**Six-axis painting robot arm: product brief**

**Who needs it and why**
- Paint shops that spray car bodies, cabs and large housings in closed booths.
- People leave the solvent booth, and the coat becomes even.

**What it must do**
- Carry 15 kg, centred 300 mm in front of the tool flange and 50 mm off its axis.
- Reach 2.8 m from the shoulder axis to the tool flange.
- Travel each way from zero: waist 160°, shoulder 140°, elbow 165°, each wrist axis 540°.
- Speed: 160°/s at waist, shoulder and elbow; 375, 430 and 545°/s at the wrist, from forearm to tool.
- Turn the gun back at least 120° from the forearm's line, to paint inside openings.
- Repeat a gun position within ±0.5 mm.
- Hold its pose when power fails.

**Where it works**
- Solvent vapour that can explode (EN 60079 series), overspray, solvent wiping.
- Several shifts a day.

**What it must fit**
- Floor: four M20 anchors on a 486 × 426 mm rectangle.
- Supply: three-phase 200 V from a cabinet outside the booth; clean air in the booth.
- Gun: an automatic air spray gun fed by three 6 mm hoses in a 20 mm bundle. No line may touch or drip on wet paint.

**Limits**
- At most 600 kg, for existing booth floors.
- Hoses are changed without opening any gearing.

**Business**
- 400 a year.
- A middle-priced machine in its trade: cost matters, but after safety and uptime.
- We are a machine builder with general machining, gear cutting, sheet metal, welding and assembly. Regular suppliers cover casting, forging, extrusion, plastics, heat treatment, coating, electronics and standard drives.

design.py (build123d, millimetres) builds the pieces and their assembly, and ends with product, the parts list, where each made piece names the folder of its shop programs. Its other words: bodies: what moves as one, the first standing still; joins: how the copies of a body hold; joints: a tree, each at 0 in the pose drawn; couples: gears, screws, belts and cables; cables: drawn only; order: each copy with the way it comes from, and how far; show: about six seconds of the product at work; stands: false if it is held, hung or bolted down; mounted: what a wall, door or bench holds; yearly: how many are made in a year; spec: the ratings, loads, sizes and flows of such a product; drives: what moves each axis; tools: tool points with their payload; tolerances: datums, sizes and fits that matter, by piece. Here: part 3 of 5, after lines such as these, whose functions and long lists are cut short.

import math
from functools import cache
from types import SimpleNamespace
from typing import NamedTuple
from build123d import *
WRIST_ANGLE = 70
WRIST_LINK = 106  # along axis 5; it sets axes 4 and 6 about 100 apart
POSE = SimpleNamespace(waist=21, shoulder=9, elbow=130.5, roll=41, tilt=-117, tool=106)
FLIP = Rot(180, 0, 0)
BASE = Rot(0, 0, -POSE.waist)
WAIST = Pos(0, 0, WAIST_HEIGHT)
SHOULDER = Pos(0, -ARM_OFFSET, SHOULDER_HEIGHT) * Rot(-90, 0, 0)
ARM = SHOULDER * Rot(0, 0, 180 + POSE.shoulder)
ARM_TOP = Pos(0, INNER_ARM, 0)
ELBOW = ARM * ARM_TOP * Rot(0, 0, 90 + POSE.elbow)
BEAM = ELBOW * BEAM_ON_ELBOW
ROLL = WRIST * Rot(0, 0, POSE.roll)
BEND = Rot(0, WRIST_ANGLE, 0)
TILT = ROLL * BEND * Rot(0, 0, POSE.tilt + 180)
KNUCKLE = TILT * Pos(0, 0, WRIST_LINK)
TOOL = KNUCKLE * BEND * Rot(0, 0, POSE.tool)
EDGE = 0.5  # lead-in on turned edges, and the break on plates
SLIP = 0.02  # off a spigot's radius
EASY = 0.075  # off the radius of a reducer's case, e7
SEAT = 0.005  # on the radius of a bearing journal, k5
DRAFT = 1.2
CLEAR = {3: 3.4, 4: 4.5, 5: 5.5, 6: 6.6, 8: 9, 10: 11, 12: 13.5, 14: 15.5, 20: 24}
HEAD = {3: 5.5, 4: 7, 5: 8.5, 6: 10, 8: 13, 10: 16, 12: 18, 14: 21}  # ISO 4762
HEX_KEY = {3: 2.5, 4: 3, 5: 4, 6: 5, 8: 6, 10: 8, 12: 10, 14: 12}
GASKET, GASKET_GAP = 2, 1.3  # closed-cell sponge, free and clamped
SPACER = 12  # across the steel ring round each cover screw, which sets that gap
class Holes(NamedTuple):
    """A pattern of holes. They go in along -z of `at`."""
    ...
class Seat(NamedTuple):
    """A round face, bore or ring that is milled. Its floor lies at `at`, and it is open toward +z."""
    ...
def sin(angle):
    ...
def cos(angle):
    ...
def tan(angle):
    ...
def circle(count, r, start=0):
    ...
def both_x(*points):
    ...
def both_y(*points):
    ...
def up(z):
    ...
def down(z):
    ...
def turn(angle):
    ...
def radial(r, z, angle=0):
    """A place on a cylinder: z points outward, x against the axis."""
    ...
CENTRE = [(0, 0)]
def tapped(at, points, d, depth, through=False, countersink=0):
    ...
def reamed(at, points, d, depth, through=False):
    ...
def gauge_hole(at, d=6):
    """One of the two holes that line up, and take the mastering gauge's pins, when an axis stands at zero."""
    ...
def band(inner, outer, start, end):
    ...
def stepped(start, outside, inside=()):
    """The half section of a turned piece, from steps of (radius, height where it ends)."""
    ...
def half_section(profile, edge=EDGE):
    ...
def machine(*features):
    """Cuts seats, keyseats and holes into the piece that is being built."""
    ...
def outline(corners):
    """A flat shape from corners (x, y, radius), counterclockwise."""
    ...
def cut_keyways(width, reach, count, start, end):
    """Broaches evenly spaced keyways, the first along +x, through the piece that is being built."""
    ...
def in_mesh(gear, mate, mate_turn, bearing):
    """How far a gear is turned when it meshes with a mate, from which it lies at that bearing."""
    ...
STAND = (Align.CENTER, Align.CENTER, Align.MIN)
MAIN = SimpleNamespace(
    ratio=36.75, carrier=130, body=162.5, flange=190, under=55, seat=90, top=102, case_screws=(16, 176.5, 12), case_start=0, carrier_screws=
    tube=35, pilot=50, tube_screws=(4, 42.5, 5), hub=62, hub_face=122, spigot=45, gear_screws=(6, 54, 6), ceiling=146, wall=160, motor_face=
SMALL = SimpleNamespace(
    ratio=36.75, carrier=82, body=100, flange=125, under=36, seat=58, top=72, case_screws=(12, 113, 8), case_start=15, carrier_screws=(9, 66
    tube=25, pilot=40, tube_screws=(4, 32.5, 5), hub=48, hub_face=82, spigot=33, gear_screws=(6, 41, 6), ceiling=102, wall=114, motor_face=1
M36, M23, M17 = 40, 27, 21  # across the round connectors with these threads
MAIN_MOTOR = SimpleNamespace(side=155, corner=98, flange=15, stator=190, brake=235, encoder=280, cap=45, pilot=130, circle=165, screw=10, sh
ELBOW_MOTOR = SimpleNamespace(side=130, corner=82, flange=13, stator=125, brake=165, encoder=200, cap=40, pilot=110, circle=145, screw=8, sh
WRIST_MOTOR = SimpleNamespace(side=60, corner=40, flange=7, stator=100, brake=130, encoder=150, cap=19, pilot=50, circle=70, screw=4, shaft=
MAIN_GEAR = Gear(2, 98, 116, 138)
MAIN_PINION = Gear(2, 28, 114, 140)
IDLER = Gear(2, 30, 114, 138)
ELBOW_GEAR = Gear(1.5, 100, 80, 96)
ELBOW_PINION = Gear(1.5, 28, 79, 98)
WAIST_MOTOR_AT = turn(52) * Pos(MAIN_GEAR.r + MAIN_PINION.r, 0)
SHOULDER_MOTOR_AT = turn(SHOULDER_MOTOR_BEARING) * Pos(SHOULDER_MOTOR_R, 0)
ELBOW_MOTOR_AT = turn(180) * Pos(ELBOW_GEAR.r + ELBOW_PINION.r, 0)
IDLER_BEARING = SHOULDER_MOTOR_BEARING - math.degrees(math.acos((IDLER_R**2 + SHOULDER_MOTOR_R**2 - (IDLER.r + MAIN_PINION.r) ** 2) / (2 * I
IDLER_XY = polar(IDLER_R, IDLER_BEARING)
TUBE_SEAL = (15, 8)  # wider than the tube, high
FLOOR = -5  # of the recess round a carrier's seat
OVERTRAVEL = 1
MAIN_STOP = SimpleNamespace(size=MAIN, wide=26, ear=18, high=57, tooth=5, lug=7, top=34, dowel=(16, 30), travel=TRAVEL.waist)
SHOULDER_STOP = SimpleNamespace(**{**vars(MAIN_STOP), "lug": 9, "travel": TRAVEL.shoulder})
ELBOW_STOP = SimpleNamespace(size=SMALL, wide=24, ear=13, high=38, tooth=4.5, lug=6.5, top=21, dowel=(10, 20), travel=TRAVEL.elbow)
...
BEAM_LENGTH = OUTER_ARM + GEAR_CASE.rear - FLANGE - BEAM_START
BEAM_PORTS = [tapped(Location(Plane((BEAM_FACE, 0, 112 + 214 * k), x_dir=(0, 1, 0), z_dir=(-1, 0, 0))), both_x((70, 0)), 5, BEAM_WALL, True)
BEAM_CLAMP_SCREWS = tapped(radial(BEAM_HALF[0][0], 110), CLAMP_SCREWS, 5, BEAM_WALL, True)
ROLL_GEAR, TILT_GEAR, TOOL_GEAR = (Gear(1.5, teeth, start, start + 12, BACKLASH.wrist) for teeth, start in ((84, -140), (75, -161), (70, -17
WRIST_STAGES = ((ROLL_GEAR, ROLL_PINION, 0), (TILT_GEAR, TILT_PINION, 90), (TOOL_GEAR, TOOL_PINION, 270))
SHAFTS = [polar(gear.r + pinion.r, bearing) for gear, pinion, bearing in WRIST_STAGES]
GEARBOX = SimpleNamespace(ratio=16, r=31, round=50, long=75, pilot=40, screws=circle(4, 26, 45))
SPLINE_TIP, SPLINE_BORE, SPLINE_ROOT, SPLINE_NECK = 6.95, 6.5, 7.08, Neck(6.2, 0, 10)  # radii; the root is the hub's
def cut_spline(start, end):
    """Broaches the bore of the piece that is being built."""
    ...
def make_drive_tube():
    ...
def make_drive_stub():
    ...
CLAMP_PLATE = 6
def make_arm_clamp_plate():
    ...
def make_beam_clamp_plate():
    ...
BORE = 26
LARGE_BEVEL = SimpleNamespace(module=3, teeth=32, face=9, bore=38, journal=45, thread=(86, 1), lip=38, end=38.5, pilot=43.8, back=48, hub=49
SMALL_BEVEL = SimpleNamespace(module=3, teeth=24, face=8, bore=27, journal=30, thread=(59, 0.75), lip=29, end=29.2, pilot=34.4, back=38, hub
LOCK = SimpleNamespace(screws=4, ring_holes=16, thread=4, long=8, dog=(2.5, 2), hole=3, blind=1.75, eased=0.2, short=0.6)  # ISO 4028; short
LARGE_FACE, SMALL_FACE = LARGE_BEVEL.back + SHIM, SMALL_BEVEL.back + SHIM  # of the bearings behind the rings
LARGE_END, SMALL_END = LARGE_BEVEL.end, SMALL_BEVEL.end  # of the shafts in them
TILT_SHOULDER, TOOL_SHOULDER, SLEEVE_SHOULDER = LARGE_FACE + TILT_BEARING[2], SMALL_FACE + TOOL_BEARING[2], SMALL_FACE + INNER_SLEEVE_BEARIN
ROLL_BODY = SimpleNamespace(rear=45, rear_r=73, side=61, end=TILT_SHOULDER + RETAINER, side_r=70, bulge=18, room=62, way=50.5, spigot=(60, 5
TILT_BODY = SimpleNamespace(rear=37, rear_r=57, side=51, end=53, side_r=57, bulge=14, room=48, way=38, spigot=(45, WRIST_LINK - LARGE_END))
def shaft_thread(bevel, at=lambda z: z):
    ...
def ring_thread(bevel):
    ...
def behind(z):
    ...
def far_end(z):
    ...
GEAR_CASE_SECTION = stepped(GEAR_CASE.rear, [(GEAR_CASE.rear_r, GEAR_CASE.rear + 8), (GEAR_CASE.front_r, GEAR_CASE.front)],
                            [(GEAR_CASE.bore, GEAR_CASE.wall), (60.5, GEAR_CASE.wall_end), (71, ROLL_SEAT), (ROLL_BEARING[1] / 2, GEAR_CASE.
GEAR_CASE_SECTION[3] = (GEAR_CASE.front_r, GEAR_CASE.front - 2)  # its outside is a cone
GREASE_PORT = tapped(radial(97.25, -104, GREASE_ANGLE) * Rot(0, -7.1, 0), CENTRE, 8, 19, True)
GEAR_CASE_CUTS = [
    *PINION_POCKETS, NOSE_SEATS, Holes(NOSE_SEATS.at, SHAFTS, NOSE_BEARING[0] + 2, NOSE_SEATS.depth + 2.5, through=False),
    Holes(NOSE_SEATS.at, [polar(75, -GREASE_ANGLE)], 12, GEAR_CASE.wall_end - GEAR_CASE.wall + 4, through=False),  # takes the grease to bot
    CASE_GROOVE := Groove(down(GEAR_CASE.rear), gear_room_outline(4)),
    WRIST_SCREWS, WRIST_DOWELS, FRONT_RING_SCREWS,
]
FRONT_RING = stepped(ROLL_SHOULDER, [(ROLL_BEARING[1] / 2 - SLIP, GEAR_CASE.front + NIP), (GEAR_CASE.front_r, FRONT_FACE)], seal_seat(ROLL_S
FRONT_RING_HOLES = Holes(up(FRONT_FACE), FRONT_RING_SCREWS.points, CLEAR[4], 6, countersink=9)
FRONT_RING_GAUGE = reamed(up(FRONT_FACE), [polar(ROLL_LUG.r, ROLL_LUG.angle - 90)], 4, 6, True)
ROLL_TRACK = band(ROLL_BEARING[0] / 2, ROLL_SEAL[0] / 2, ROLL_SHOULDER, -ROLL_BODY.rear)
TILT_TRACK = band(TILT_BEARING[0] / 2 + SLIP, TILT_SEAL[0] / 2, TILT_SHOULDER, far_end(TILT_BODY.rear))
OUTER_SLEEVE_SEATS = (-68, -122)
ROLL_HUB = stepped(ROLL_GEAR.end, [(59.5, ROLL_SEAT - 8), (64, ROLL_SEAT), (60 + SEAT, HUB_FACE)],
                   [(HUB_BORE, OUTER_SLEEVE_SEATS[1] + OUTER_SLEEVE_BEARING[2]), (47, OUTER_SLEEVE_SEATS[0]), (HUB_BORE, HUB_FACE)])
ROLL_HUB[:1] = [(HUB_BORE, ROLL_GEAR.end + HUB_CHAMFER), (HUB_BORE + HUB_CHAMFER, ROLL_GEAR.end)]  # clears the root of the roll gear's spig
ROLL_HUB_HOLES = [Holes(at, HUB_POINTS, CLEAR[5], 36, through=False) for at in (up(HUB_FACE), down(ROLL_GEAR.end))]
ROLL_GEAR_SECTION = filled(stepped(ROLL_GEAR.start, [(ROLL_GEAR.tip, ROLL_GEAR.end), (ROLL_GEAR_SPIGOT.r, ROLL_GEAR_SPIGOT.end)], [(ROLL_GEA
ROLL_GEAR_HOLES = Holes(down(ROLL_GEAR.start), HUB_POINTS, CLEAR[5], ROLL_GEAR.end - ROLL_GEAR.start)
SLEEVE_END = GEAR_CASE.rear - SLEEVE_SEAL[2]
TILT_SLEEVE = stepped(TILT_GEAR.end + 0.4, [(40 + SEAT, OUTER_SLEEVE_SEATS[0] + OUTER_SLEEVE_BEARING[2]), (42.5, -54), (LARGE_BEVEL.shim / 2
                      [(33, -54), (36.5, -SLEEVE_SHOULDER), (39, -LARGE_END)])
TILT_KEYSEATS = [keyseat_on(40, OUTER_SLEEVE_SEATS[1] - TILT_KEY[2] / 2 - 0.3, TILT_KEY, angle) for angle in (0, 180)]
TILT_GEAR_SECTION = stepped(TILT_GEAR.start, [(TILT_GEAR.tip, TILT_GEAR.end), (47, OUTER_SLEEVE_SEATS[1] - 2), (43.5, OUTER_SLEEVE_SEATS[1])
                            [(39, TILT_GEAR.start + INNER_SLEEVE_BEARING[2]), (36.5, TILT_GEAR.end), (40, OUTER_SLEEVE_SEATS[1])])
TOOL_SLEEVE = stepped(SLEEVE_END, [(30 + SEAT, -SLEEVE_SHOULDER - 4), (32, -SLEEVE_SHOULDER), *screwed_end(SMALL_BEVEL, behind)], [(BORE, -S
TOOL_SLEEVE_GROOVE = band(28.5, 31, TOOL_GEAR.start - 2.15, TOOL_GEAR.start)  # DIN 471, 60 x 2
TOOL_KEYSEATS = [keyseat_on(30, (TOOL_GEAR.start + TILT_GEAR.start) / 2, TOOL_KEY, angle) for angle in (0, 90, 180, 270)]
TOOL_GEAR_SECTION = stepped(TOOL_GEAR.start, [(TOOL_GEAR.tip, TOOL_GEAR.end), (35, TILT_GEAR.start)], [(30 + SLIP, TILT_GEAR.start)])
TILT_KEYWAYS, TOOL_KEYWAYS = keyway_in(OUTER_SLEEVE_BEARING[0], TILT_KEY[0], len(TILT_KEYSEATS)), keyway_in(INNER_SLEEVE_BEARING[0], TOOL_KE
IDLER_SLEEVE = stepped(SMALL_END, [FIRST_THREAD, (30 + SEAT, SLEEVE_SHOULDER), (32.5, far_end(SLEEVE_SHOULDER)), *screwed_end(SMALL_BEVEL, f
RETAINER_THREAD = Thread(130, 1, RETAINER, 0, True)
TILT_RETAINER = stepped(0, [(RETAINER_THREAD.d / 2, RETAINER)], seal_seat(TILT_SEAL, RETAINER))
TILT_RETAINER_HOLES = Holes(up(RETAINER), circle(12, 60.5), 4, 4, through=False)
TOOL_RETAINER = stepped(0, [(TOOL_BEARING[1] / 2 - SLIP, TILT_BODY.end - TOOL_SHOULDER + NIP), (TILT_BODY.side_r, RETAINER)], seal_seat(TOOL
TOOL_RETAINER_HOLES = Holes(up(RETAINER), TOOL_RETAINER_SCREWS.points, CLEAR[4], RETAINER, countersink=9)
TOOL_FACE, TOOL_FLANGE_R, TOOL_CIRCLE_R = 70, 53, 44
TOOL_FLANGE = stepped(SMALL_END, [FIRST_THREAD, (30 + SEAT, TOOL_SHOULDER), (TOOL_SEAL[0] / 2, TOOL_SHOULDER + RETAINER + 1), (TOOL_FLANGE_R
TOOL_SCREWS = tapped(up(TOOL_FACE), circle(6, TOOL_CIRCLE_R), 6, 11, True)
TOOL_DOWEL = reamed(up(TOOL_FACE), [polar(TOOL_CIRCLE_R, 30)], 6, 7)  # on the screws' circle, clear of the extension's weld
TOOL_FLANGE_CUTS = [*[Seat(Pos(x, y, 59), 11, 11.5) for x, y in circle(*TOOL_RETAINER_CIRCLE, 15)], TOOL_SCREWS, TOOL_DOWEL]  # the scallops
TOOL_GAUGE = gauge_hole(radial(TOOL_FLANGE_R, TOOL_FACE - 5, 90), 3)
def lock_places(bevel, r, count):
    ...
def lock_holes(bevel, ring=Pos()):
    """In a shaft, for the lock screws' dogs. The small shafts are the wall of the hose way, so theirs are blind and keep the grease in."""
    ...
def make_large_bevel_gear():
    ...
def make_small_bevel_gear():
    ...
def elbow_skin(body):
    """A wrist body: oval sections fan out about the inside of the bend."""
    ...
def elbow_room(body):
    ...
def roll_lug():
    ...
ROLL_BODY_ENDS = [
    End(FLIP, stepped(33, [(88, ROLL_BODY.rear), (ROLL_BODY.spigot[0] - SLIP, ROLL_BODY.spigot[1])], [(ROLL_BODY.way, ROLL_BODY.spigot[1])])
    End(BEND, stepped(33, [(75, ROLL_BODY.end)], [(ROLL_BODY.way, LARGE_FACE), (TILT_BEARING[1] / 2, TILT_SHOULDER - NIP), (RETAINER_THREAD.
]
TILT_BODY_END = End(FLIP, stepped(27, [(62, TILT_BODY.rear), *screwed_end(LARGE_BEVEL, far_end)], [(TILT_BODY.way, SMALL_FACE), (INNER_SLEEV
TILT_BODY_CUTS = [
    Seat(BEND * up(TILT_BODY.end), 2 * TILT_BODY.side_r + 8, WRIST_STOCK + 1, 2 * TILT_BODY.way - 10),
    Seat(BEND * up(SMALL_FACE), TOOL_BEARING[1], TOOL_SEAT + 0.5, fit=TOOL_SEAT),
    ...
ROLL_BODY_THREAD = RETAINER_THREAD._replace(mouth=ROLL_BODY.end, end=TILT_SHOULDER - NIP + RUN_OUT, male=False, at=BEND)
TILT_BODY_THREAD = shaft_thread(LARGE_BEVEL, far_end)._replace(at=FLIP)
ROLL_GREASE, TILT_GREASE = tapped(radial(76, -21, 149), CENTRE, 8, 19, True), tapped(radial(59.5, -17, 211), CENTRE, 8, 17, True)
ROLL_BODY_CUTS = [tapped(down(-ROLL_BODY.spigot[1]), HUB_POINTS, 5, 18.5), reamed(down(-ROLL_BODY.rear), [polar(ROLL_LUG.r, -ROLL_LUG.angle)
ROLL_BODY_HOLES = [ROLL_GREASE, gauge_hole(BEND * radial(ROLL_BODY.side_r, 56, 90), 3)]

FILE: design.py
TILT_BODY_HOLES = [*lock_holes(LARGE_BEVEL, up(-WRIST_LINK)), TILT_GREASE, gauge_hole(radial(TILT_BODY.rear_r, -32, 270), 3), gauge_hole(BEND * radial(TILT_BODY.side_r, 36, 90), 3)]
TILT_SLEEVE_LOCKS = lock_holes(LARGE_BEVEL, FLIP)
TOOL_SLEEVE_LOCKS = lock_holes(SMALL_BEVEL, FLIP)
TOOL_FLANGE_LOCKS = lock_holes(SMALL_BEVEL)
IDLER_SLEEVE_LOCKS = TOOL_FLANGE_LOCKS + lock_holes(SMALL_BEVEL, down(WRIST_LINK))
THREADS = {
    "Large bevel gear": [ring_thread(LARGE_BEVEL)], "Small bevel gear": [ring_thread(SMALL_BEVEL)], "Tilt sleeve": [shaft_thread(LARGE_BEVEL, behind)], "Tool sleeve": [shaft_thread(SMALL_BEVEL, behind)],
    "Idler sleeve": [shaft_thread(SMALL_BEVEL), shaft_thread(SMALL_BEVEL, far_end)], "Tool flange": [shaft_thread(SMALL_BEVEL)],
    "Tilt body": [TILT_BODY_THREAD], "Roll body": [ROLL_BODY_THREAD], "Tilt retainer": [RETAINER_THREAD]}
# At each bend a guard parts the hoses from the gears and their grease; the bores of the two small rings turn on its O-rings
GUARD = SimpleNamespace(bore=24, r=SMALL_BEVEL.bore - 0.3, bend=30, end=SMALL_END - 0.5, ring=26.2, groove=(25.35, 2.7))
GUARD_LEGS = (FLIP, BEND)


def make_hose_guard():
    straight, (floor, wide) = GUARD.bend * tan(WRIST_ANGLE / 2), GUARD.groove
    leg = stepped(straight, [(GUARD.r, GUARD.ring - wide / 2), (floor, GUARD.ring + wide / 2), (GUARD.r, GUARD.end)], [(GUARD.bore, GUARD.end)])
    with BuildPart() as guard:
        with BuildSketch(Plane.XY.offset(-straight)):
            Circle(GUARD.r)
            Circle(GUARD.bore, mode=Mode.SUBTRACT)
        revolve(axis=Axis((GUARD.bend, 0, -straight), (0, 1, 0)), revolution_arc=WRIST_ANGLE)
        add([Solid.revolve(half_section(leg, 0), 360, Axis.Z).moved(at) for at in GUARD_LEGS])
        chamfer([edge for edge in guard.edges().filter_by(GeomType.CIRCLE) if abs(edge.arc_center.length - GUARD.end) < 0.01], EDGE)
    return guard.part


def make_roll_body():
    with BuildPart() as body:
        add([elbow_skin(ROLL_BODY), roll_lug()])
        add(elbow_room(ROLL_BODY), mode=Mode.SUBTRACT)
        machine(*ROLL_BODY_ENDS, ROLL_BODY_THREAD, *ROLL_BODY_CUTS, *ROLL_BODY_HOLES)
    return body.part


def make_tilt_body():
    with BuildPart() as body:
        add(elbow_skin(TILT_BODY))
        add(elbow_room(TILT_BODY), mode=Mode.SUBTRACT)
        machine(TILT_BODY_END, *TILT_BODY_CUTS, *TILT_BODY_HOLES)
    return body.part


def make_roll_seal_track():
    return turned(ROLL_TRACK)


def make_tilt_seal_track():
    return turned(TILT_TRACK)


def make_wrist_gear_case():
    return turned(GEAR_CASE_SECTION, *GEAR_CASE_CUTS, GREASE_PORT)


def make_front_ring():
    return turned(FRONT_RING, FRONT_RING_HOLES, FRONT_RING_GAUGE)


def make_roll_hub():
    return turned(ROLL_HUB, *ROLL_HUB_HOLES)


def make_roll_gear():
    return turned(ROLL_GEAR_SECTION, ROLL_GEAR_HOLES, gear=ROLL_GEAR)


def make_tilt_gear():
    return turned(TILT_GEAR_SECTION, gear=TILT_GEAR, keyway=TILT_KEYWAYS)


def make_tool_gear():
    return turned(TOOL_GEAR_SECTION, gear=TOOL_GEAR, keyway=TOOL_KEYWAYS)


def make_tilt_sleeve():
    return turned(TILT_SLEEVE, *TILT_KEYSEATS, *TILT_SLEEVE_LOCKS)


def make_tool_sleeve():
    with BuildPart() as sleeve:
        revolve(half_section(TOOL_SLEEVE))
        revolve(half_section(TOOL_SLEEVE_GROOVE, 0), mode=Mode.SUBTRACT)
        machine(*TOOL_KEYSEATS, *TOOL_SLEEVE_LOCKS)
    return sleeve.part


def make_idler_sleeve():
    return turned(IDLER_SLEEVE, *IDLER_SLEEVE_LOCKS)


def make_tilt_retainer():
    return turned(TILT_RETAINER, TILT_RETAINER_HOLES)


def make_tool_retainer():
    return turned(TOOL_RETAINER, TOOL_RETAINER_HOLES)


def make_tool_flange():
    return turned(TOOL_FLANGE, *TOOL_FLANGE_CUTS, *TOOL_FLANGE_LOCKS, TOOL_GAUGE)


# ---------------------------------------------------------------- Gun extension
EXTENSION = SimpleNamespace(r=35, bore=30, start=TOOL_FACE + 9, end=320, plug=20, cap=7)
ADAPTER = stepped(TOOL_FACE - 3, [(31 - SLIP, TOOL_FACE), (TOOL_FLANGE_R, EXTENSION.start), (EXTENSION.bore - 0.2, EXTENSION.start + 10)], [(25, EXTENSION.start + 10)])
ADAPTER_HOLES = [Holes(up(EXTENSION.start), TOOL_SCREWS.points, CLEAR[6], 9), reamed(down(TOOL_FACE), [(x, -y) for x, y in TOOL_DOWEL.points], 6, 9, True)]
COLLAR = stepped(60, [(57, 68), (59, 95)], [(TOOL_FLANGE_R + 0.1, EXTENSION.start), (50.5, 90), (EXTENSION.r + 0.5, 95)])
COLLAR[4:5] = [(59, 92), (56, 95)]  # its front edge is bevelled
COLLAR_GROOVE = band(55.5, 58, 66, 68)
COLLAR_SCREWS = [tapped(radial(59, TOOL_FACE + 4.5, angle), CENTRE, 4, 6.5, True) for angle in (90, 210, 330)]
CAP_ANGLES = (30, 150, 270)
EXTENSION_HOLES = [Holes(radial(EXTENSION.r, EXTENSION.end - 10, angle), CENTRE, CLEAR[4], 5.5, countersink=9) for angle in CAP_ANGLES]
HOSE_WAY = 28
END_CAP = stepped(EXTENSION.end - EXTENSION.plug, [(EXTENSION.bore - 0.2, EXTENSION.end), (EXTENSION.r + 1, EXTENSION.end + EXTENSION.cap)], [(HOSE_WAY / 2, EXTENSION.end + EXTENSION.cap)])
END_CAP_THREADS = [tapped(radial(EXTENSION.bore - 0.2, EXTENSION.end - 10, angle), CENTRE, 4, 10) for angle in CAP_ANGLES]
END_CAP_HOLES = Holes(down(EXTENSION.end - EXTENSION.plug), both_x((20, 0)), CLEAR[5], EXTENSION.plug + EXTENSION.cap)
BRACKET_AT = up(EXTENSION.end + EXTENSION.cap)
GUN_ANGLE = 30  # between the bracket's two faces

GUN_AT = Pos(-2, 0, 48) * Rot(0, -GUN_ANGLE, 0)
BRACKET_WIDTH = 44
BRACKET_SHAPE = [(-30, 0, 0), (30, 0, 0), (39, 20, 2), (38, 52, 2), *[(GUN_AT.position.X + a * cos(GUN_ANGLE), GUN_AT.position.Z + a * sin(GUN_ANGLE), 0) for a in (34, -38)]]
GUN_SCREWS = tapped(GUN_AT, both_y((18, 15), (-26, 15)), 5, 10)
# The bracket is the gun's manifold: paint, atomising air and trigger air each pass from a fitting in its foot to an O-ring under the gun
HOSE_POINTS, PASSAGE_KNEE = circle(3, 7.5), 36
HOSE_PORTS = tapped(down(0), HOSE_POINTS, 5, 6)
KNEES = [(GUN_AT.inverse() * Pos(x, y, PASSAGE_KNEE)).position for x, y in HOSE_POINTS]
PORT_RING, PORT_SEAT = (5, 1.5), (8, 1.15)
GUN_PORTS = [Holes(GUN_AT, [(knee.X, knee.Y)], 4, -knee.Z, through=False, counterbore=PORT_SEAT) for knee in KNEES]
BRACKET_HOLES = [tapped(down(0), END_CAP_HOLES.points, 5, 10), HOSE_PORTS, Holes(down(0), HOSE_POINTS, 4.2, PASSAGE_KNEE, through=False), *GUN_PORTS, GUN_SCREWS]


def make_extension_adapter():
    return turned(ADAPTER, *ADAPTER_HOLES)


def make_extension_tube():
    with BuildPart() as tube:
        with BuildSketch(Plane.XY.offset(EXTENSION.start)):
            Circle(EXTENSION.r)
            Circle(EXTENSION.bore, mode=Mode.SUBTRACT)
        extrude(amount=EXTENSION.end - EXTENSION.start)
        machine(*EXTENSION_HOLES)
    return tube.part


def make_tool_collar():
    with BuildPart() as collar:
        revolve(half_section(COLLAR))
        revolve(half_section(COLLAR_GROOVE, 0), mode=Mode.SUBTRACT)
        machine(*COLLAR_SCREWS)
    return collar.part


def make_end_cap():
    return turned(END_CAP, END_CAP_HOLES, *END_CAP_THREADS)


def make_gun_bracket():
    with BuildPart() as bracket:
        extrude(Plane.XZ * outline(BRACKET_SHAPE), BRACKET_WIDTH / 2, both=True)
        machine(*BRACKET_HOLES)
    return bracket.part


# ---------------------------------------------------------------- Bought parts: fasteners, bearings and seals
def hex_socket(across, top, depth):
    with BuildSketch(Plane.XY.offset(top), mode=Mode.PRIVATE) as socket:
        RegularPolygon(across / 2, 6, major_radius=False)
    extrude(socket.sketch, -depth, mode=Mode.SUBTRACT)


def screw(d, length, head, key, depth):
    with BuildPart() as piece:
        revolve(half_section([(0, -length), (d / 2 - 0.5, -length), (d / 2, 0.5 - length), *head, (0, head[-1][1])], 0))
        hex_socket(key, head[-1][1], depth)
    return piece.part


@cache
def cap_screw(d, length):
    r = HEAD[d] / 2
    return screw(d, length, [(d / 2, 0), (r, 0), (r, 0.9 * d), (r - 0.08 * d, d)], HEX_KEY[d], 0.55 * d)


@cache
def button_screw(d, length):
    r, high = {4: 3.8, 5: 4.75, 6: 5.25, 8: 7}[d], 0.55 * d
    return screw(d, length, [(d / 2, 0), (r, 0), (r, 0.15 * high), (0.9 * r, 0.42 * high), (0.72 * r, 0.76 * high), (0.5 * r, high)], max(2.5, min(d - 2, 5)), 0.35 * d)


@cache
def sunk_screw(d, length):
    return screw(d, length, [(d / 2, -0.62 * d), (1.12 * d, 0)], 2.5, 0.44 * d)


@cache
def set_screw(d, length):
    return screw(d, length, [(d / 2, 0)], d / 2, 0.39 * min(d, length))


@cache
def lock_screw():
    (dog, high), r = LOCK.dog, LOCK.thread / 2
    with BuildPart() as piece:
        revolve(half_section(stepped(-LOCK.long, [(dog / 2, high - LOCK.long), (r, 0)]), 0.2))
        hex_socket(r, 0, 2.5)
    return piece.part


@cache
def screw_plug(d):
    return screw(d, 8, [(d / 2, 0), (d / 2 + 2, 0), (d / 2 + 2, 3)], d / 2, 4)


@cache
def plain(*profile):
    """A bought piece that is round all over."""
    with BuildPart() as piece:
        revolve(half_section(list(profile), 0.3))
    return piece.part


def pin(d, length):
    return plain(*band(0, d / 2, 0, length))


def washer(bore, outside, thick):
    return plain(*band(bore / 2, outside / 2, 0, thick))


def hexagon_fitting(profile, across, start, end):
    with BuildPart() as piece:
        revolve(half_section(profile, 0.4))
        with BuildSketch(Plane.XY.offset(start)):
            RegularPolygon(across / 2, 6, major_radius=False)
            if profile[0][0]:
                Circle(profile[0][0] + 1, mode=Mode.SUBTRACT)
        extrude(amount=end - start)
    return piece.part


@cache
def anchor_bolt():
    return hexagon_fitting(stepped(-FOOT.thick - 3, [(10, 1)]), 30, 0, 12.5)


@cache
def parallel_key(width, height, length):
    with BuildPart() as key:
        with BuildSketch():
            SlotOverall(length, width)
        extrude(amount=height)
    return key.part


@cache
def circlip(groove, outside, thick):
    with BuildPart() as clip:
        revolve(half_section(band(groove / 2, outside / 2, -thick, 0), 0), revolution_arc=325)
    return clip.part


@cache
def o_ring(bore, cord):
    with BuildPart() as ring:
        Torus((bore + cord) / 2, cord / 2)
    return ring.part


def laid_ring(groove):
    """An O-ring as it lies in a groove that isn't round."""
    path = up(1 - groove.depth) * groove.shape.wire()
    with BuildPart() as ring:
        with BuildSketch(Plane(path @ 0, z_dir=path % 0)):
            Circle(1)
        sweep(path=path)
    return ring.part


def needle_bearing(bore, outside, width):
    return plain(*stepped(0, [(outside / 2 + SEAT, width)], [(bore / 2 + 0.6, 2), (bore / 2 + 0.015, width - 2), (bore / 2 + 0.6, width)]))


@cache
def bearing_rings(bore, outside, width):
    if (bore, outside, width) == B6202:  # sealed, to ISO 15
        return plain(*band(bore / 2, 10.7, 0, width)), plain(*stepped(0, [(outside / 2, width)], [(14.3, 0.3), (10.75, width - 0.3), (14.3, width)]))
    middle, step = (bore + outside) / 4, (outside - bore) / 12
    race = [(middle - step, 0.3 * width), (middle + step, width / 2), (middle - step, 0.7 * width)]
    inner = [(bore / 2, 0), (middle - step, 0), *race, (middle - step, width), (bore / 2, width)]
    outer = [(middle + step, 0), (outside / 2, 0), (outside / 2, width), (middle + step, width), (middle - step + 0.04, width - 0.8), *[(r + 0.04, z) for r, z in race[::-1]], (middle - step + 0.04, 0.8)]
    return plain(*inner), plain(*outer)


def inner_ring(size):
    return bearing_rings(*size)[0]


def outer_ring(size):
    return bearing_rings(*size)[1]


def shaft_seal(shaft, outside, high):
    r, big = shaft / 2, outside / 2
    return plain((r + 1, 0), (big, 0), (big, high), (big - 1.2, high), (big - 1.2, 1.3), (r + 1.8, 1.3), (r + 1, high - 0.6), (r - 0.2, high - 1.2))


def face_seal(step):
    """A V-ring, as it sits stretched on its step; its lip bears on the next link."""
    return plain((step, 0), (step + 5, 0), (step + 5, 4), (step + 2.4, 5), (step + 5.6, 8.4), (step + 4.6, 9.3), (step, 5))


def wrist_liner():
    """Its flange bears on the tool sleeve's rear end; the bead at its front snaps into the sleeve's chamfer."""
    r, end = BORE - SLIP, -SMALL_END
    return plain((BORE - 1, SLEEVE_END - 1), (BORE + 3, SLEEVE_END - 1), (BORE + 3, SLEEVE_END), (r, SLEEVE_END), (r, end - EDGE), (r + EDGE, end), (BORE - 1, end))


def stop_pad(stop):
    high = stop.top - FLOOR - 2
    with BuildPart() as pad:
        with BuildSketch(Plane.XZ):
            Rectangle(stop.wide, high)
        revolve(axis=Axis(dog_axis(stop).position, (0, 0, 1)), revolution_arc=180 - stop.travel - OVERTRAVEL - stop.tooth - stop.lug)
    return pad.part


# ---------------------------------------------------------------- Bought parts: reducers and motors
O_RING_CORD, MOTOR_CORD, TUBE_CORD = 3.5, 2.5, 2
TUBE_GROOVE = (1.6, 2.7)
WASHER = 2.5  # under the carriers' screws


def o_ring_bore(size):
    return 2 * size.body - 6


TUBE_RING_AT, MOTOR_RING_AT = up(TUBE_FLANGE[1] + TUBE_GROOVE[1] / 2), up(-4)


def reducer_case(stop):
    size = stop.size
    inside, groove, middle = size.carrier + 0.05, size.seat + 3.5, size.top / 2
    outside = [(size.body, size.under), (size.flange, size.seat), (size.body - EASY, groove), (o_ring_bore(size) / 2, groove + 4.7), (size.body - EASY, size.top)]
    profile = stepped(6, outside, [(inside, middle - 10.03), (inside + 6, middle + 10.03), (inside, size.top)])
    dowel = dog_dowel(stop, turn(dog_angle(size, 0)) * dog_axis(stop).inverse() * down(size.under))
    return turned(profile, Holes(up(size.seat), case_points(size), CLEAR[size.case_screws[2]], size.seat - size.under), dowel)


def reducer_carrier(size):
    middle, thread, hollow = size.top / 2, size.carrier_screws[2], size.spigot + 2.05
    inside = [(size.pilot, TUBE_FLANGE[1]), (size.tube + TUBE_GROOVE[0], TUBE_FLANGE[1] + TUBE_GROOVE[1]), (size.tube + 0.5, 24), (hollow, 39.97), (hollow + 3, 50.03), (hollow, size.top - 2)]
    profile = stepped(0, [(size.carrier, middle - 10), (size.carrier + 6, middle + 10), (size.carrier, size.top - 2)], inside)
    drain = [tapped(FLIP, [(x, -y) for x, y in CARRIER_PORT], 10, 12)] * (size is MAIN)
    return turned(profile, tapped(FLIP, carrier_points(size), thread, 24), tapped(down(TUBE_FLANGE[1]), circle(*size.tube_screws[:2]), 5, 10), reamed(FLIP, [(x, -y) for x, y in dowel_point(size)], 10, 13), *drain)


def reducer_input(size):
    r, end = size.spigot + 2, size.hub_face + 5
    profile = stepped(26, [(r, 40), (r + 3, 50), (r, size.top + 1), (size.hub, size.hub_face), (size.spigot - SLIP, end)], [(size.tube + 2, end)])
    return turned(profile, tapped(up(size.hub_face), circle(*size.gear_screws[:2]), 6, size.hub_face - size.top, True))


def power_socket(motor):
    return Pos(0, motor.side / 2 + motor.plug / 2 + 1, motor.stator)


def signal_socket(motor):
    return Pos(0, -motor.cap - 6, motor.brake + 7)


def motor_outline(motor, relieved):
    with BuildSketch() as shape:
        Rectangle(motor.side, motor.side)
        Circle(motor.corner, mode=Mode.INTERSECT)
        if relieved:  # room for the screws and their key
            with PolarLocations(motor.circle / 2 + 15, 4, 45):
                SlotCenterToCenter(30, HEAD[motor.screw] + 3, mode=Mode.SUBTRACT)
    return shape.sketch


def motor_stator(motor):
    gap, journal = 0.31 * motor.side + 0.5, motor.shaft / 2 + 3.04
    with BuildPart() as stator:
        extrude(motor_outline(motor, False), motor.flange)
        extrude(motor_outline(motor, True), motor.stator)
        revolve(half_section(band(0, motor.pilot / 2 - SLIP, -3, 1)))
        with Locations(power_socket(motor) * Pos(0, -2) * FLIP):
            Box(motor.plug + 4, motor.plug + 4, 1.5 * motor.plug, align=STAND)
        revolve(half_section(stepped(-3, [(journal, 19.95), (gap, motor.stator - 14.95), (journal, motor.stator)]), 0), mode=Mode.SUBTRACT)
        machine(Holes(up(motor.flange), motor_points(motor), CLEAR[motor.screw], motor.flange), Seat(power_socket(motor) * up(-6), motor.plug - 4, 6))
    return stator.part


def motor_keyseat(motor):
    return keyseat_on(motor.shaft / 2, 2 - motor.reach + motor.key[2] / 2, motor.key)


def motor_rotor(motor):
    journal = motor.shaft / 2 + 3
    steps = [(motor.shaft / 2 + SEAT, -6), (journal, 20), (0.31 * motor.side, motor.stator - 15), (journal, motor.brake - 4), (4, motor.brake + 10)]
    return turned(stepped(-motor.reach, steps), motor_keyseat(motor))


def motor_brake(motor):
    with BuildPart() as brake:
        extrude(up(motor.stator) * motor_outline(motor, True), motor.brake - motor.stator)
        machine(Seat(up(motor.stator), motor.shaft + 7, motor.brake))
    return brake.part


def motor_encoder(motor):
    with BuildPart() as encoder:
        revolve(half_section(band(0, motor.cap, motor.brake, motor.encoder), 3))
        with Locations(signal_socket(motor) * Pos(0, 3) * FLIP):
            Box(12, 16, 7, align=STAND)
        machine(Seat(up(motor.brake), 9, 11), Seat(signal_socket(motor) * up(-5), 8, 5))
    return encoder.part


def plug(d):
    """A round keyed plug with a screw ring."""
    return plain(*stepped(-5, [(d / 2 - 2, 0), (d / 2, 0.7 * d), (d / 2 - 1.5, 1.5 * d)])) if d > 10 else plain(*stepped(-4, [(4, 0), (5, 8), (3.8, 14)]))


def panel_socket(d):
    """It goes through its bracket from behind; its back shell grips the cable."""
    with BuildPart() as socket:
        revolve(half_section(stepped(-PANEL.thick - d, [(d / 2 - 1.5, -PANEL.thick - 3), (d / 2 + 3, -PANEL.thick), (d / 2, PANEL.nose)]), 0.3))
        with Locations((0, d / 2, -PANEL.thick)):
            Box(d, 2 * SOCKET_FLAT, PANEL.thick + PANEL.nose, align=STAND, mode=Mode.SUBTRACT)
        machine(Seat(up(PANEL.nose - 6), d - 4, 6))
    return socket.part


def socket_nut(d):
    return washer(d, d + 7, 4)


@cache
def gearbox_case():
    with BuildPart() as case:
        revolve(half_section(stepped(-4, [(GEARBOX.pilot / 2 - SLIP, 0), (GEARBOX.r, GEARBOX.round + 1)])))
        extrude(up(GEARBOX.round) * motor_outline(WRIST_MOTOR, False), GEARBOX.long - GEARBOX.round)
        room = [(12.04, 9.97), (18, 20.03), (12.04, 35.97), (18, 42.03), (12.04, GEARBOX.long - 4), (WRIST_MOTOR.pilot / 2, GEARBOX.long)]
        revolve(half_section(stepped(-4, room), 0), mode=Mode.SUBTRACT)
        machine(tapped(FLIP, GEARBOX.screws, 5, 10), tapped(up(GEARBOX.long), motor_points(WRIST_MOTOR), WRIST_MOTOR.screw, 11))
    return case.part


@cache
def gearbox_output():
    with BuildPart() as output:
        revolve(half_section(stepped(-10, [(12, 10), (17.5, 20), (12, 30)], [(7.5, -4), (SPLINE_BORE, 21), (7 + SLIP, 30)])))
        cut_spline(-5, 22)
    return output.part


@cache
def gearbox_input():
    with BuildPart() as sun:
        revolve(half_section(stepped(22, [(6.9, 30.1), (12, 36), (17.5, 42), (12, 68)])))
        machine(Seat(up(43), WRIST_MOTOR.shaft + 2 * SLIP, 25))
        cut_keyways(*keyway_in(WRIST_MOTOR.shaft, WRIST_MOTOR.key[0]), 43, 68)
    return sun.part


# ---------------------------------------------------------------- Bought parts: fittings, clamps and gun
CONDUIT, CLAMP_CENTRE, CLAMP_FOOT, CLEAT_FOOT = 38, 24, 4.5, 7
BUNDLE = 20  # a sleeve round the gun's three hoses
CONDUIT_END = (20, 28)  # from the middle of an end support to its cap's floor, and to the grommet's mouth
JUNCTION = SimpleNamespace(high=34, ear=4, outlet=6)


@cache
def conduit_clamp():
    with BuildPart() as clamp:
        with BuildSketch(Plane.XZ):
            add(outline([(-47, 0, 0), (47, 0, 0), (47, 27, 3), (-47, 27, 3)]))
            with Locations((0, CLAMP_CENTRE + 2)):
                Circle(CLAMP_CENTRE + 1)
        extrude(amount=14, both=True)
        with BuildSketch(Plane.XZ):  # hinge and latch
            with Locations((-48, 22), (48, 22)):
                Circle(5)
        extrude(amount=9, both=True)
        with BuildSketch(Plane.XZ):
            with Locations((0, CLAMP_CENTRE)):
                Circle(CONDUIT / 2 + 0.2)
        extrude(amount=14, both=True, mode=Mode.SUBTRACT)
        machine(Holes(up(27), CLAMP_SCREWS, CLEAR[5], 27, counterbore=(11, 27 - CLAMP_FOOT)))
    return clamp.part


@cache
def conduit_grip():
    """Two ribs lie in the conduit's corrugations."""
    with BuildPart() as grip:
        add(conduit_clamp())
        for y in (-5, 5):
            with BuildSketch(Plane.XZ.offset(y)), Locations((0, CLAMP_CENTRE)):
                Circle(CONDUIT / 2 + 1)
                Circle(CONDUIT / 2 - 1.5, mode=Mode.SUBTRACT)
            extrude(amount=0.75, both=True)
    return grip.part


@cache
def conduit_end_support():
    """A grip with a cap, whose grommet holds the hoses where they enter the conduit."""
    cap = stepped(13, [(CONDUIT / 2 + 3, CONDUIT_END[1])], [(CONDUIT / 2 + 0.2, CONDUIT_END[0]), (BUNDLE / 2, CONDUIT_END[1])])
    with BuildPart() as support:
        add(conduit_grip())
        add(Solid.revolve(half_section(cap), 360, Axis.Z).moved(up(CLAMP_CENTRE) * Rot(-90, 0, 0)))
    return support.part


def cable_cleat():
    high = HARNESS.z - CLEAT_SCREWS.at.position.Z
    half = [(32, 0, 0), (32, CLEAT_FOOT, 1), (20, CLEAT_FOOT, 1), (20, high + HARNESS.beside + 9, 6)]
    with BuildPart() as cleat:
        with BuildSketch(Plane.XZ):
            add(outline(half + [(-x, z, r) for x, z, r in half[::-1]]))
            for x, z, d in ((-HARNESS.apart, high, HARNESS.power), (HARNESS.apart, high, HARNESS.signal), (0, high + HARNESS.beside, HARNESS.air)):
                with Locations((x, z)):
                    Circle(d / 2, mode=Mode.SUBTRACT)
        extrude(amount=7, both=True)
        machine(Holes(up(CLEAT_FOOT), CLEAT_SCREWS.points, CLEAR[5], CLEAT_FOOT))
    return cleat.part


def cable_star(bores):
    """A hinged bridge with a slit rubber insert."""
    reach = STAR.screws[0][0]
    half = [(reach - 14, STAR.under, 2), (reach - 14, 0, 0), (reach + 6, 0, 0), (reach + 6, STAR.foot, 1), (reach - 6, STAR.foot, 1), (reach - 6, STAR.top, 6)]
    with BuildPart() as star:
        extrude(Plane.XZ * outline(half + [(-x, z, r) for x, z, r in half[::-1]]), 7, both=True)
        extrude(up(STAR.under) * disc(max(math.hypot(x, y) + d / 2 for x, y, d in bores.values()) + 6), STAR.top - STAR.under)
        machine(Holes(up(STAR.foot), STAR.screws, CLEAR[5], STAR.foot), *[Holes(up(STAR.top), [(x, y)], d, STAR.top - STAR.under) for x, y, d in bores.values()])
    return star.part


@cache
def lifting_eye():
    """DIN 580, M16."""
    with BuildPart() as eye:
        revolve(half_section([(0, -27), (8, -27), (8, 0), (17.5, 0), (17.5, 6), (10, 14), (0, 14)]))
        with Locations(Pos(0, 0, 34) * Rot(0, -90, 0)):
            Torus(24.5, 7)
    return eye.part


LUG, LUG_REACH, LUG_HIGH = 0.8, 11, 9


def earth_lug(d):
    with BuildPart() as lug:
        with BuildSketch():
            SlotCenterPoint((LUG_REACH / 2, 0), (0, 0), 2 * d)
            Circle(d / 2 + 0.2, mode=Mode.SUBTRACT)
        extrude(amount=LUG)
        with Locations((LUG_REACH, 0)):
            Cylinder(d / 2, LUG_HIGH, align=STAND)
    return lug.part


def cable_gland(thread, cable):
    return hexagon_fitting(stepped(-9, [(thread / 2, 0.5), (thread / 2 + 1, 20), (thread / 2 - 1.5, 26)], [(cable / 2 + 0.1, 26)]), thread + 4, 0, 6)


def relief_vent():
    with BuildPart() as vent:
        revolve(half_section([(10, -24), (VENT.thread / 2, -24), (VENT.thread / 2, 0), (34, 0), (34, 7), (29, 7), (29, 34), (24, 41), (12, 45), (5, 45), (5, 48), (0, 48), (0, 30), (10, 30)]))
        with BuildSketch():
            with PolarLocations(31, 3, 90):
                Circle(5.5)
        extrude(amount=11)
        machine(*[Holes(radial(29, 18, angle), CENTRE, 9, 22) for angle in (-35, 0, 35)])  # outlets, facing down
    return vent.part


def flow_switch():
    return hexagon_fitting(stepped(-12, [(10, 0.5), (13, 8), (19, 52)], [(7, 52)]), 28, 0, 8)


def purge_regulator():
    return hexagon_fitting(stepped(-24, [(7, -10), (10, 0.5), (12, 6), (20, 52), (14, 66), (7, 76)], [(HARNESS.air / 2 + 0.1, 76)]), 27, 0, 6)


def pressure_switch():
    return hexagon_fitting(stepped(-9, [(5, 0.5), (6, 6), (14, 40)]), 14, 0, 6)


def test_port():
    return hexagon_fitting(stepped(-9, [(5, 0.5), (6, 9), (8, 20)]), 14, 0, 6)


def drain_coupling():
    return hexagon_fitting(stepped(-24, [(3.5, -11), (5, 0.5), (6, 9), (8, 20)]), 14, 0, 6)


def drain_nipple():
    return hexagon_fitting(stepped(-8, [(5, 0.5), (6.5, 20)], [(3, 6), (4.1, 20)]), 14, 0, 14)


@cache
def hose_fitting():
    with BuildPart() as fitting:
        revolve(half_section(stepped(-4, [(2.5, 0), (5, 17)], [(1.2, 5), (3.1, 17)]), 0.3))
        hex_socket(2.5, 5, 4)
    return fitting.part


@cache
def board_spacer():
    with BuildPart() as spacer:
        add(hexagon_fitting(stepped(-4, [(1.5, 0.5)]), 5.5, 0, BOARD.spacer))
        machine(Seat(up(2), 3, BOARD.spacer))
    return spacer.part


def junction_box(size):
    with BuildPart() as box:
        extrude(oblong(size.long + 26, 16, 4), JUNCTION.ear)
        extrude(oblong(size.long, size.wide, 6), JUNCTION.high)
        for x, y, d in [*size.sockets.values(), *[(x, y, d + 4) for x, y, d in size.outlets.values()]]:
            with Locations((x, y, JUNCTION.high)):
                Cylinder(d / 2, JUNCTION.outlet, align=STAND)
        machine(Holes(up(JUNCTION.ear), size.screws, CLEAR[5], JUNCTION.ear), *[Seat(Pos(x, y, JUNCTION.high), d - 4, JUNCTION.outlet) for x, y, d in size.sockets.values()])
    return box.part


GUN = SimpleNamespace(high=40, nozzle=74, seam=-8)


def spray_gun():
    with BuildPart() as gun:
        extrude(Plane.YZ.offset(-37) * Pos(0, GUN.high / 2) * oblong(BRACKET_WIDTH, GUN.high, 3), 62)
        extrude(Plane.YZ.offset(GUN.seam) * Pos(0, GUN.high / 2) * (oblong(BRACKET_WIDTH + 2, GUN.high + 2, 3) - Pos(0, -GUN.high / 2) * oblong(BRACKET_WIDTH - 1, 2 * GUN.high - 1, 3)), 0.8, mode=Mode.SUBTRACT)
        nose = [(0, -44), (9, -44), (9, -36), (19, -36), (19, 25), (14, 33), (14, 38), (19, 39), (19, 58), (13, 64), (4, 66), (2, GUN.nozzle), (0, GUN.nozzle)]
        add(Solid.revolve(half_section(nose), 360, Axis.Z).moved(up(GUN.high / 2) * Rot(0, 90, 0)))
        with Locations(*[(64, side * 12, GUN.high / 2) for side in (1, -1)]):  # horns of the air cap
            Box(14, 6, 8)
        machine(Holes(up(GUN.high), GUN_SCREWS.points, CLEAR[5], GUN.high, counterbore=(9.5, 8)), Holes(FLIP, [(knee.X, knee.Y) for knee in KNEES], 4, 10, through=False))
    return gun.part


# ---------------------------------------------------------------- Places
ON_GASKET = up(GASKET_GAP)
IN_GAP = up((GASKET_GAP - GASKET) / 2)
WAIST_CARRIER, ELBOW_CARRIER = BASE * WAIST, ARM * ARM_TOP
ENTRY_PLATE = BASE * ENTRY_AT * ON_GASKET
SUPPLY_AT = ENTRY_PLATE * Pos(88, -17, 175) * Rot(0, 21, 0) * Rot(5, 0, 0)
ENTRY_EARTH = ENTRY_PLATE * EARTH_PORT.places()[0] * turn(180)
EARTH_POINTS = [ENTRY_EARTH, ENTRY_PLATE * BOND_PORT.places(-ENTRY.plate)[0] * FLIP * turn(180), BASE * PEDESTAL_EARTH.at]
BOARD_AT = ENTRY_PLATE * Pos(BOARD.x, 0) * down(-BOARD.spacer)
TURRET_COVER_AT, HOUSING_COVER_AT = TURRET_LID_AT * ON_GASKET * TURRET_LID_AT.inverse(), ELBOW * HOUSING_LID_AT * ON_GASKET * HOUSING_LID_AT.inverse()
MAIN_MOTORS = [MOTOR_SEAT_AT * up(MOTOR_SEAT.thick) * turn(180), SHOULDER * SHOULDER_MOTOR_AT * up(MAIN.motor_face)]
ELBOW_MOTOR_PLACE = ELBOW * ELBOW_MOTOR_AT * up(SMALL.motor_face) * turn(180)


def bearing_of(point, origin=(0, 0)):
    return math.degrees(math.atan2(tuple(point)[1] - origin[1], tuple(point)[0] - origin[0]))


def meshed(joint, motor_at, pinion, mate, mate_turn=0, mate_at=(0, 0)):
    return joint * Pos(motor_at.position) * turn(in_mesh(pinion, mate, mate_turn, bearing_of(motor_at.position, mate_at)))


IDLER_TURN = in_mesh(IDLER, MAIN_GEAR, 0, IDLER_BEARING)
IDLER_PLACE = SHOULDER * Pos(*IDLER_XY) * turn(IDLER_TURN)
IDLER_BEARINGS = [IDLER_PLACE * up(z) for z in (IDLER.start, IDLER.end - B6202[2])]
MAIN_PINIONS = [meshed(WAIST, WAIST_MOTOR_AT, MAIN_PINION, MAIN_GEAR), meshed(SHOULDER, SHOULDER_MOTOR_AT, MAIN_PINION, IDLER, IDLER_TURN, IDLER_XY)]
ELBOW_PINION_PLACE = meshed(ELBOW, ELBOW_MOTOR_AT, ELBOW_PINION, ELBOW_GEAR)
MAIN_ROTORS = [at * up(face) for at, face in zip(MAIN_PINIONS, (MAIN.ceiling + MOTOR_SEAT.floor + MOTOR_SEAT.thick, MAIN.motor_face))]
ELBOW_ROTOR = ELBOW_PINION_PLACE * up(SMALL.motor_face)


def under_flange(joint, stop, first):
    """Where the case screws bear, and where the stop dog stands on the other two."""
    size = stop.size
    places = [joint * Pos(x, y) * down(size.under) for k, (x, y) in enumerate(case_points(size)) if k not in (first, first + 1)]
    return places, joint * turn(dog_angle(size, first)) * down(size.under) * dog_axis(stop).inverse()


def on_flanks(lug, stop):
    """Where the two buffers lie against a lug."""
    return [lug * turn(side * stop.lug) * dog_axis(stop).inverse() * up(FLOOR) * Rot(side * DRAFT, 0, 0) * up((stop.top - FLOOR) / 2) * Rot(90 - 90 * side, 0, 0) for side in (-1, 1)]


WAIST_BOLTS, WAIST_DOG = under_flange(WAIST, MAIN_STOP, DOG_ON.waist)
SHOULDER_BOLTS, SHOULDER_DOG = under_flange(SHOULDER, MAIN_STOP, DOG_ON.shoulder)
ELBOW_BOLTS, ELBOW_DOG = under_flange(ELBOW, ELBOW_STOP, DOG_ON.elbow)
COVER_SCREWS = [(BASE, BOTTOM_SCREWS), (BASE, ENTRY_SCREWS), (Pos(), TURRET_LID_SCREWS), (ARM, SHOULDER_COVER_SCREWS), (ARM, ELBOW_COVER_SCREWS), (ARM, SIDE_COVER_SCREWS), (ELBOW, HOUSING_LID_SCREWS)]
SIDE_SCREWS = [ARM * at for at in SIDE_COVER_SCREWS.places(GASKET_GAP + COVER)]
MOTOR_PLATE_AT, BEAM_AT = BEAM * up(HOUSING.front), BEAM * up(BEAM_START)
REAR_FLANGE_AT, FRONT_FLANGE_AT = MOTOR_PLATE_AT * up(PLATE), BEAM_AT * up(BEAM_LENGTH)

# The sleeves stand so that a tooth of one meets a space of the next
TILT_SLEEVE_TURN = POSE.tilt + 180 - 180 / LARGE_BEVEL.teeth
IDLER_SLEEVE_TURN = POSE.tool - 180 / SMALL_BEVEL.teeth
TOOL_SLEEVE_TURN = POSE.tilt + 180 + IDLER_SLEEVE_TURN - 180 / SMALL_BEVEL.teeth
TILT_SLEEVE_AT, TOOL_SLEEVE_AT, IDLER_SLEEVE_AT = ROLL * turn(TILT_SLEEVE_TURN), ROLL * turn(TOOL_SLEEVE_TURN), TILT * turn(IDLER_SLEEVE_TURN)
LARGE_BEVELS = [TILT_SLEEVE_AT * FLIP, TILT]
SMALL_BEVELS = [TOOL_SLEEVE_AT * FLIP, IDLER_SLEEVE_AT, IDLER_SLEEVE_AT * down(WRIST_LINK), TOOL]
LOCK_SCREWS = [ring * at for rings, bevel in ((LARGE_BEVELS, LARGE_BEVEL), (SMALL_BEVELS, SMALL_BEVEL)) for ring in rings
               for at in lock_places(bevel, bevel.thread[0] / 2 + LOCK.eased + LOCK.long - LOCK.dog[1], LOCK.screws)]
OUTER_SLEEVE_BEARINGS = [ROLL * up(z) for z in OUTER_SLEEVE_SEATS]
INNER_SLEEVE_BEARINGS = [ROLL * up(-SLEEVE_SHOULDER), ROLL * up(TILT_GEAR.start), TILT * up(SMALL_FACE), TILT * up(far_end(SLEEVE_SHOULDER))]
TILT_RETAINER_AT, TOOL_RETAINER_AT = ROLL * BEND * up(TILT_SHOULDER), KNUCKLE * BEND * up(TOOL_SHOULDER)
BODY_PLUGS = [ROLL * ROLL_GREASE.at * up(-1), KNUCKLE * TILT_GREASE.at * up(-1)]
DRIVE_SHAFTS = [REAR_FLANGE_AT * Pos(*point) * turn(in_mesh(pinion, gear, POSE.roll + extra, bearing))
                for point, (gear, pinion, bearing), extra in zip(SHAFTS, WRIST_STAGES, (0, TILT_SLEEVE_TURN, TOOL_SLEEVE_TURN))]
SHAFT_ENDS = [at * up(BEAM_LENGTH + 2 * FLANGE) for at in DRIVE_SHAFTS]
GEARBOXES = [MOTOR_PLATE_AT * Pos(*point) * turn(bearing - 90) * FLIP for point, (_, _, bearing) in zip(SHAFTS, WRIST_STAGES)]
GEARBOX_SHAFTS = [at * down(-PLATE) for at in DRIVE_SHAFTS]
WRIST_MOTORS = [at * up(GEARBOX.long) for at in GEARBOXES]

POWER_PLUGS = [*[at * power_socket(MAIN_MOTOR) for at in MAIN_MOTORS], ELBOW_MOTOR_PLACE * power_socket(ELBOW_MOTOR)]
WRIST_PLUGS = [at * power_socket(WRIST_MOTOR) for at in WRIST_MOTORS]
SIGNAL_PLUGS = [*[at * signal_socket(MAIN_MOTOR) for at in MAIN_MOTORS], ELBOW_MOTOR_PLACE * signal_socket(ELBOW_MOTOR), *[at * signal_socket(WRIST_MOTOR) for at in WRIST_MOTORS]]
OIL_PLUGS = [joint * Pos(x, y, size.wall) for joint, size, points in ((WAIST, MAIN, WAIST_PLUGS), (SHOULDER, MAIN, SHOULDER_PLUGS), (ELBOW, SMALL, ELBOW_PLUGS)) for x, y in points]
JUNCTIONS = [TURRET_JUNCTION_AT, ELBOW * ELBOW_JUNCTION_AT]
BOXES = [TURRET_BOX, ELBOW_BOX]
SOCKETS = {name: BASE * PANEL_AT * Pos(x, y) for name, (x, y, _) in BASE_SOCKETS.items()}


def trunk_plugs(upper, lower):
    """Both ends of the upper trunk, the lower trunk's top, and the cabinet's cable."""
    return [*[JUNCTIONS[k] * Pos(*BOXES[k].sockets[name][:2], JUNCTION.high + JUNCTION.outlet) for k, name in ((0, upper), (1, upper), (0, lower))], SOCKETS[lower] * up(PANEL.nose)]


STARS = [WAIST_STAR_AT, SHOULDER_STAR_AT, ELBOW * ELBOW_STAR_AT]
ARM_PLATES, BEAM_PLATES = [ARM * screws.at for screws in ARM_PLATE_SCREWS], [BEAM_AT * port.at for port in BEAM_PORTS[1::2]]
REAR_CLAMPS = [REAR_PLATE_AT * turn(angle) * Pos(-REAR_PLATE.apart / 2, 0) for angle in (0, 180)]  # the paint conduit leaves upward, the other downward
CLAMPS = [*[at * up(CLAMP_PLATE) for at in ARM_PLATES + BEAM_PLATES + REAR_CLAMPS], BEAM_AT * BEAM_CLAMP_SCREWS.at]
GUN_PLACE = TOOL * BRACKET_AT * GUN_AT

if __name__ == "__main__":
    main_case, main_carrier, main_input = reducer_case(MAIN_STOP), reducer_carrier(MAIN), reducer_input(MAIN)
    main_stator, main_rotor, main_brake, main_encoder = (part(MAIN_MOTOR) for part in (motor_stator, motor_rotor, motor_brake, motor_encoder))
    wrist_stator, wrist_rotor, wrist_brake, wrist_encoder = (part(WRIST_MOTOR) for part in (motor_stator, motor_rotor, motor_brake, motor_encoder))
    main_gear, main_pinion, main_tube, main_dog = make_main_gear(), make_main_pinion(), make_main_cable_tube(), make_main_stop_dog()
    drive_tube, drive_stub, large_bevel, small_bevel = make_drive_tube(), make_drive_stub(), make_large_bevel_gear(), make_small_bevel_gear()
    arm_plate, beam_plate, side_strap, hose_guard = make_arm_clamp_plate(), make_beam_clamp_plate(), make_side_strap(), make_hose_guard()
    main_pad, shoulder_pad, elbow_pad, lug, arm_star = stop_pad(MAIN_STOP), stop_pad(SHOULDER_STOP), stop_pad(ELBOW_STOP), earth_lug(6), cable_star(ARM_STAR)
    assembly = Compound(children=[
        BASE * make_pedestal(),  # Pedestal-1
        *[BASE * Pos(x, y, FOOT.thick) * washer(21, 37, 3) for x, y in ANCHORS],  # Anchor washer
        *[BASE * Pos(x, y, FOOT.thick + 3) * anchor_bolt() for x, y in ANCHORS],  # Anchor bolt
        *[link * at * washer(6.1, SPACER, GASKET_GAP) for link, screws in COVER_SCREWS for at in screws.places()],  # Cover spacer
        BASE * BOTTOM_SCREWS.at * IN_GAP * make_bottom_gasket(),  # Bottom gasket-1
        BASE * BOTTOM_SCREWS.at * ON_GASKET * make_bottom_plate(),  # Bottom plate-1
        *[BASE * at * button_screw(6, 16) for at in BOTTOM_SCREWS.places(GASKET_GAP + BOTTOM_PLATE[1])],  # Bottom screw
        BASE * ENTRY_AT * IN_GAP * make_entry_gasket(),  # Entry gasket-1
        ENTRY_PLATE * make_entry_plate(),  # Entry plate-1
        *[BASE * at * button_screw(6, 20) for at in ENTRY_SCREWS.places(GASKET_GAP + ENTRY.plate)],  # Entry screw
        ENTRY_PLATE * MAIN_PORT.places()[0] * cable_gland(32, HARNESS.main),  # Main power gland-1
        ENTRY_PLATE * POWER_PORT.places()[0] * cable_gland(25, HARNESS.power),  # Power gland-1
        ENTRY_PLATE * SIGNAL_PORT.places()[0] * cable_gland(20, HARNESS.feed),  # Signal gland-1
        ENTRY_PLATE * LOOP_PORT.places()[0] * cable_gland(10, 4),  # Loop gland-1
        BASE * PANEL_AT * make_socket_bracket(),  # Socket bracket-1
        *[BASE * at * button_screw(6, 20) for at in PANEL_SCREWS.places(-PANEL_SCREWS.counterbore[1])],  # Socket bracket screw
        SOCKETS["main"] * panel_socket(M36),  # Base main socket-1
        SOCKETS["arm"] * panel_socket(M23),  # Base arm socket-1
        SOCKETS["feed"] * panel_socket(M17),  # Base signal socket-1
        SOCKETS["main"] * socket_nut(M36),  # Main socket ring-1
        SOCKETS["arm"] * socket_nut(M23),  # Arm socket ring-1
        SOCKETS["feed"] * socket_nut(M17),  # Signal socket ring-1
        SOCKETS["main"] * up(PANEL.nose) * plug(M36),  # Main power plug-1
        *[at * lug for at in EARTH_POINTS],  # Earth lug
        *[at * up(LUG) * washer(6.4, 11, LUG) for at in EARTH_POINTS],  # Earth lock washer
        *[at * up(2 * LUG) * cap_screw(6, 12) for at in EARTH_POINTS],  # Earth screw
        ENTRY_PLATE * AIR_PORT.places(-ENTRY.plate)[0] * FLIP * purge_regulator(),  # Purge regulator-1
        ENTRY_PLATE * SWITCH_PORT.places(-ENTRY.plate)[0] * FLIP * pressure_switch(),  # Pressure switch-1
        *[ENTRY_PLATE * at * FLIP * board_spacer() for at in BOARD_POSTS.places(-ENTRY.plate)],  # Board spacer
        BOARD_AT * make_interlock_board(),  # Interlock board-1
        *[BOARD_AT * Pos(x, y, BOARD.thick) * cap_screw(3, 6) for x, y in BOARD.holes],  # Board screw
        BASE * VENT_AT * relief_vent(),  # Relief vent-1
        BASE * VENT_AT * down(-24) * flow_switch(),  # Flow switch-1
        BASE * TEST_PORT_AT * test_port(),  # Test port-1
        BASE * DRAIN_AT * drain_coupling(),  # Drain coupling-1
        WAIST_CARRIER * Pos(*CARRIER_PORT[0]) * FLIP * drain_nipple(),  # Drain nipple-1
        ARM * Pos(*CARRIER_PORT[0]) * down(1) * set_screw(10, 10),  # Carrier plug-1
        *[at * main_pad for at in on_flanks(WAIST_CARRIER * WAIST_LUG, MAIN_STOP)],  # Stop buffer
        *[at * shoulder_pad for at in on_flanks(ARM * SHOULDER_LUG, SHOULDER_STOP)],  # Shoulder stop buffer
        *[at * elbow_pad for at in on_flanks(ARM * ELBOW_LUG, ELBOW_STOP)],  # Elbow stop buffer
        *[at * up(MAIN.rim - SEAL_STEP[1]) * face_seal(SEAL_STEP[0]) for at in (WAIST_CARRIER, ARM)],  # Main lip seal

        *[at * turn(dog_angle(MAIN, first) - dog_angle(MAIN, 0)) * main_case for at, first in ((WAIST, DOG_ON.waist), (SHOULDER, DOG_ON.shoulder))],  # Main reducer case
        *[at * main_carrier for at in (WAIST_CARRIER, ARM)],  # Main reducer carrier
        *[at * main_input for at in (WAIST, SHOULDER)],  # Main reducer input
        *[at * up(MAIN.seat + 5.85) * o_ring(o_ring_bore(MAIN), O_RING_CORD) for at in (WAIST, SHOULDER)],  # Main O-ring
        *[at * main_gear for at in (WAIST, SHOULDER)],  # Main gear
        *[joint * at * cap_screw(6, 16) for joint, size in ((WAIST, MAIN), (SHOULDER, MAIN), (ELBOW, SMALL)) for at in wheel_holes(size).places()],  # Gear screw
        *[at * TUBE_RING_AT * o_ring(2 * MAIN.tube, TUBE_CORD) for at in (WAIST_CARRIER, ARM)],  # Main tube O-ring
        *[at * main_tube for at in (WAIST_CARRIER, ARM)],  # Main cable tube
        *[joint * at * cap_screw(5, 16) for joint, size in ((WAIST_CARRIER, MAIN), (ARM, MAIN), (ELBOW_CARRIER, SMALL)) for at in tube_holes(size).places(-8)],  # Tube screw
        *[at * down(MAIN.ceiling + TUBE_SEAL[1]) * shaft_seal(70, 85, 8) for at in (WAIST, SHOULDER)],  # Main tube seal
        *[at * cap_screw(12, 60) for at in WAIST_BOLTS + SHOULDER_BOLTS],  # Main case screw
        *[at * main_dog for at in (WAIST_DOG, SHOULDER_DOG)],  # Main stop dog
        *[dog * at * cap_screw(12, 65) for dog in (WAIST_DOG, SHOULDER_DOG) for at in dog_holes(MAIN_STOP).places(-12)],  # Main dog screw
        *[dog * up(-MAIN_STOP.dowel[1] / 2) * pin(*MAIN_STOP.dowel) for dog in (WAIST_DOG, SHOULDER_DOG)],  # Main dog dowel
        *[at * Pos(x, y) * down(-PEDESTAL.deck) * washer(15, 28, WASHER) for at in (WAIST_CARRIER, ARM) for x, y in carrier_points(MAIN)],  # Main carrier washer
        *[at * Pos(x, y) * down(-PEDESTAL.deck - WASHER) * cap_screw(14, 45) for at in (WAIST_CARRIER, ARM) for x, y in carrier_points(MAIN)],  # Main carrier screw
        *[at * Pos(*dowel_point(size)[0], -12) * pin(10, 24) for at, size in ((WAIST_CARRIER, MAIN), (ARM, MAIN), (ELBOW_CARRIER, SMALL))],  # Carrier dowel
        *[at * MOTOR_RING_AT * o_ring(MAIN_MOTOR.pilot - 2 * MOTOR_CORD, MOTOR_CORD) for at in MAIN_MOTORS],  # Main motor O-ring
        *[at * main_stator for at in MAIN_MOTORS],  # Main motor stator
        *[at * main_rotor for at in MAIN_ROTORS],  # Main motor rotor
        *[at * main_brake for at in MAIN_MOTORS],  # Main motor brake
        *[at * main_encoder for at in MAIN_MOTORS],  # Main motor encoder
        *[at * Pos(x, y, MAIN_MOTOR.flange) * cap_screw(10, 30) for at in MAIN_MOTORS for x, y in motor_points(MAIN_MOTOR)],  # Main motor screw
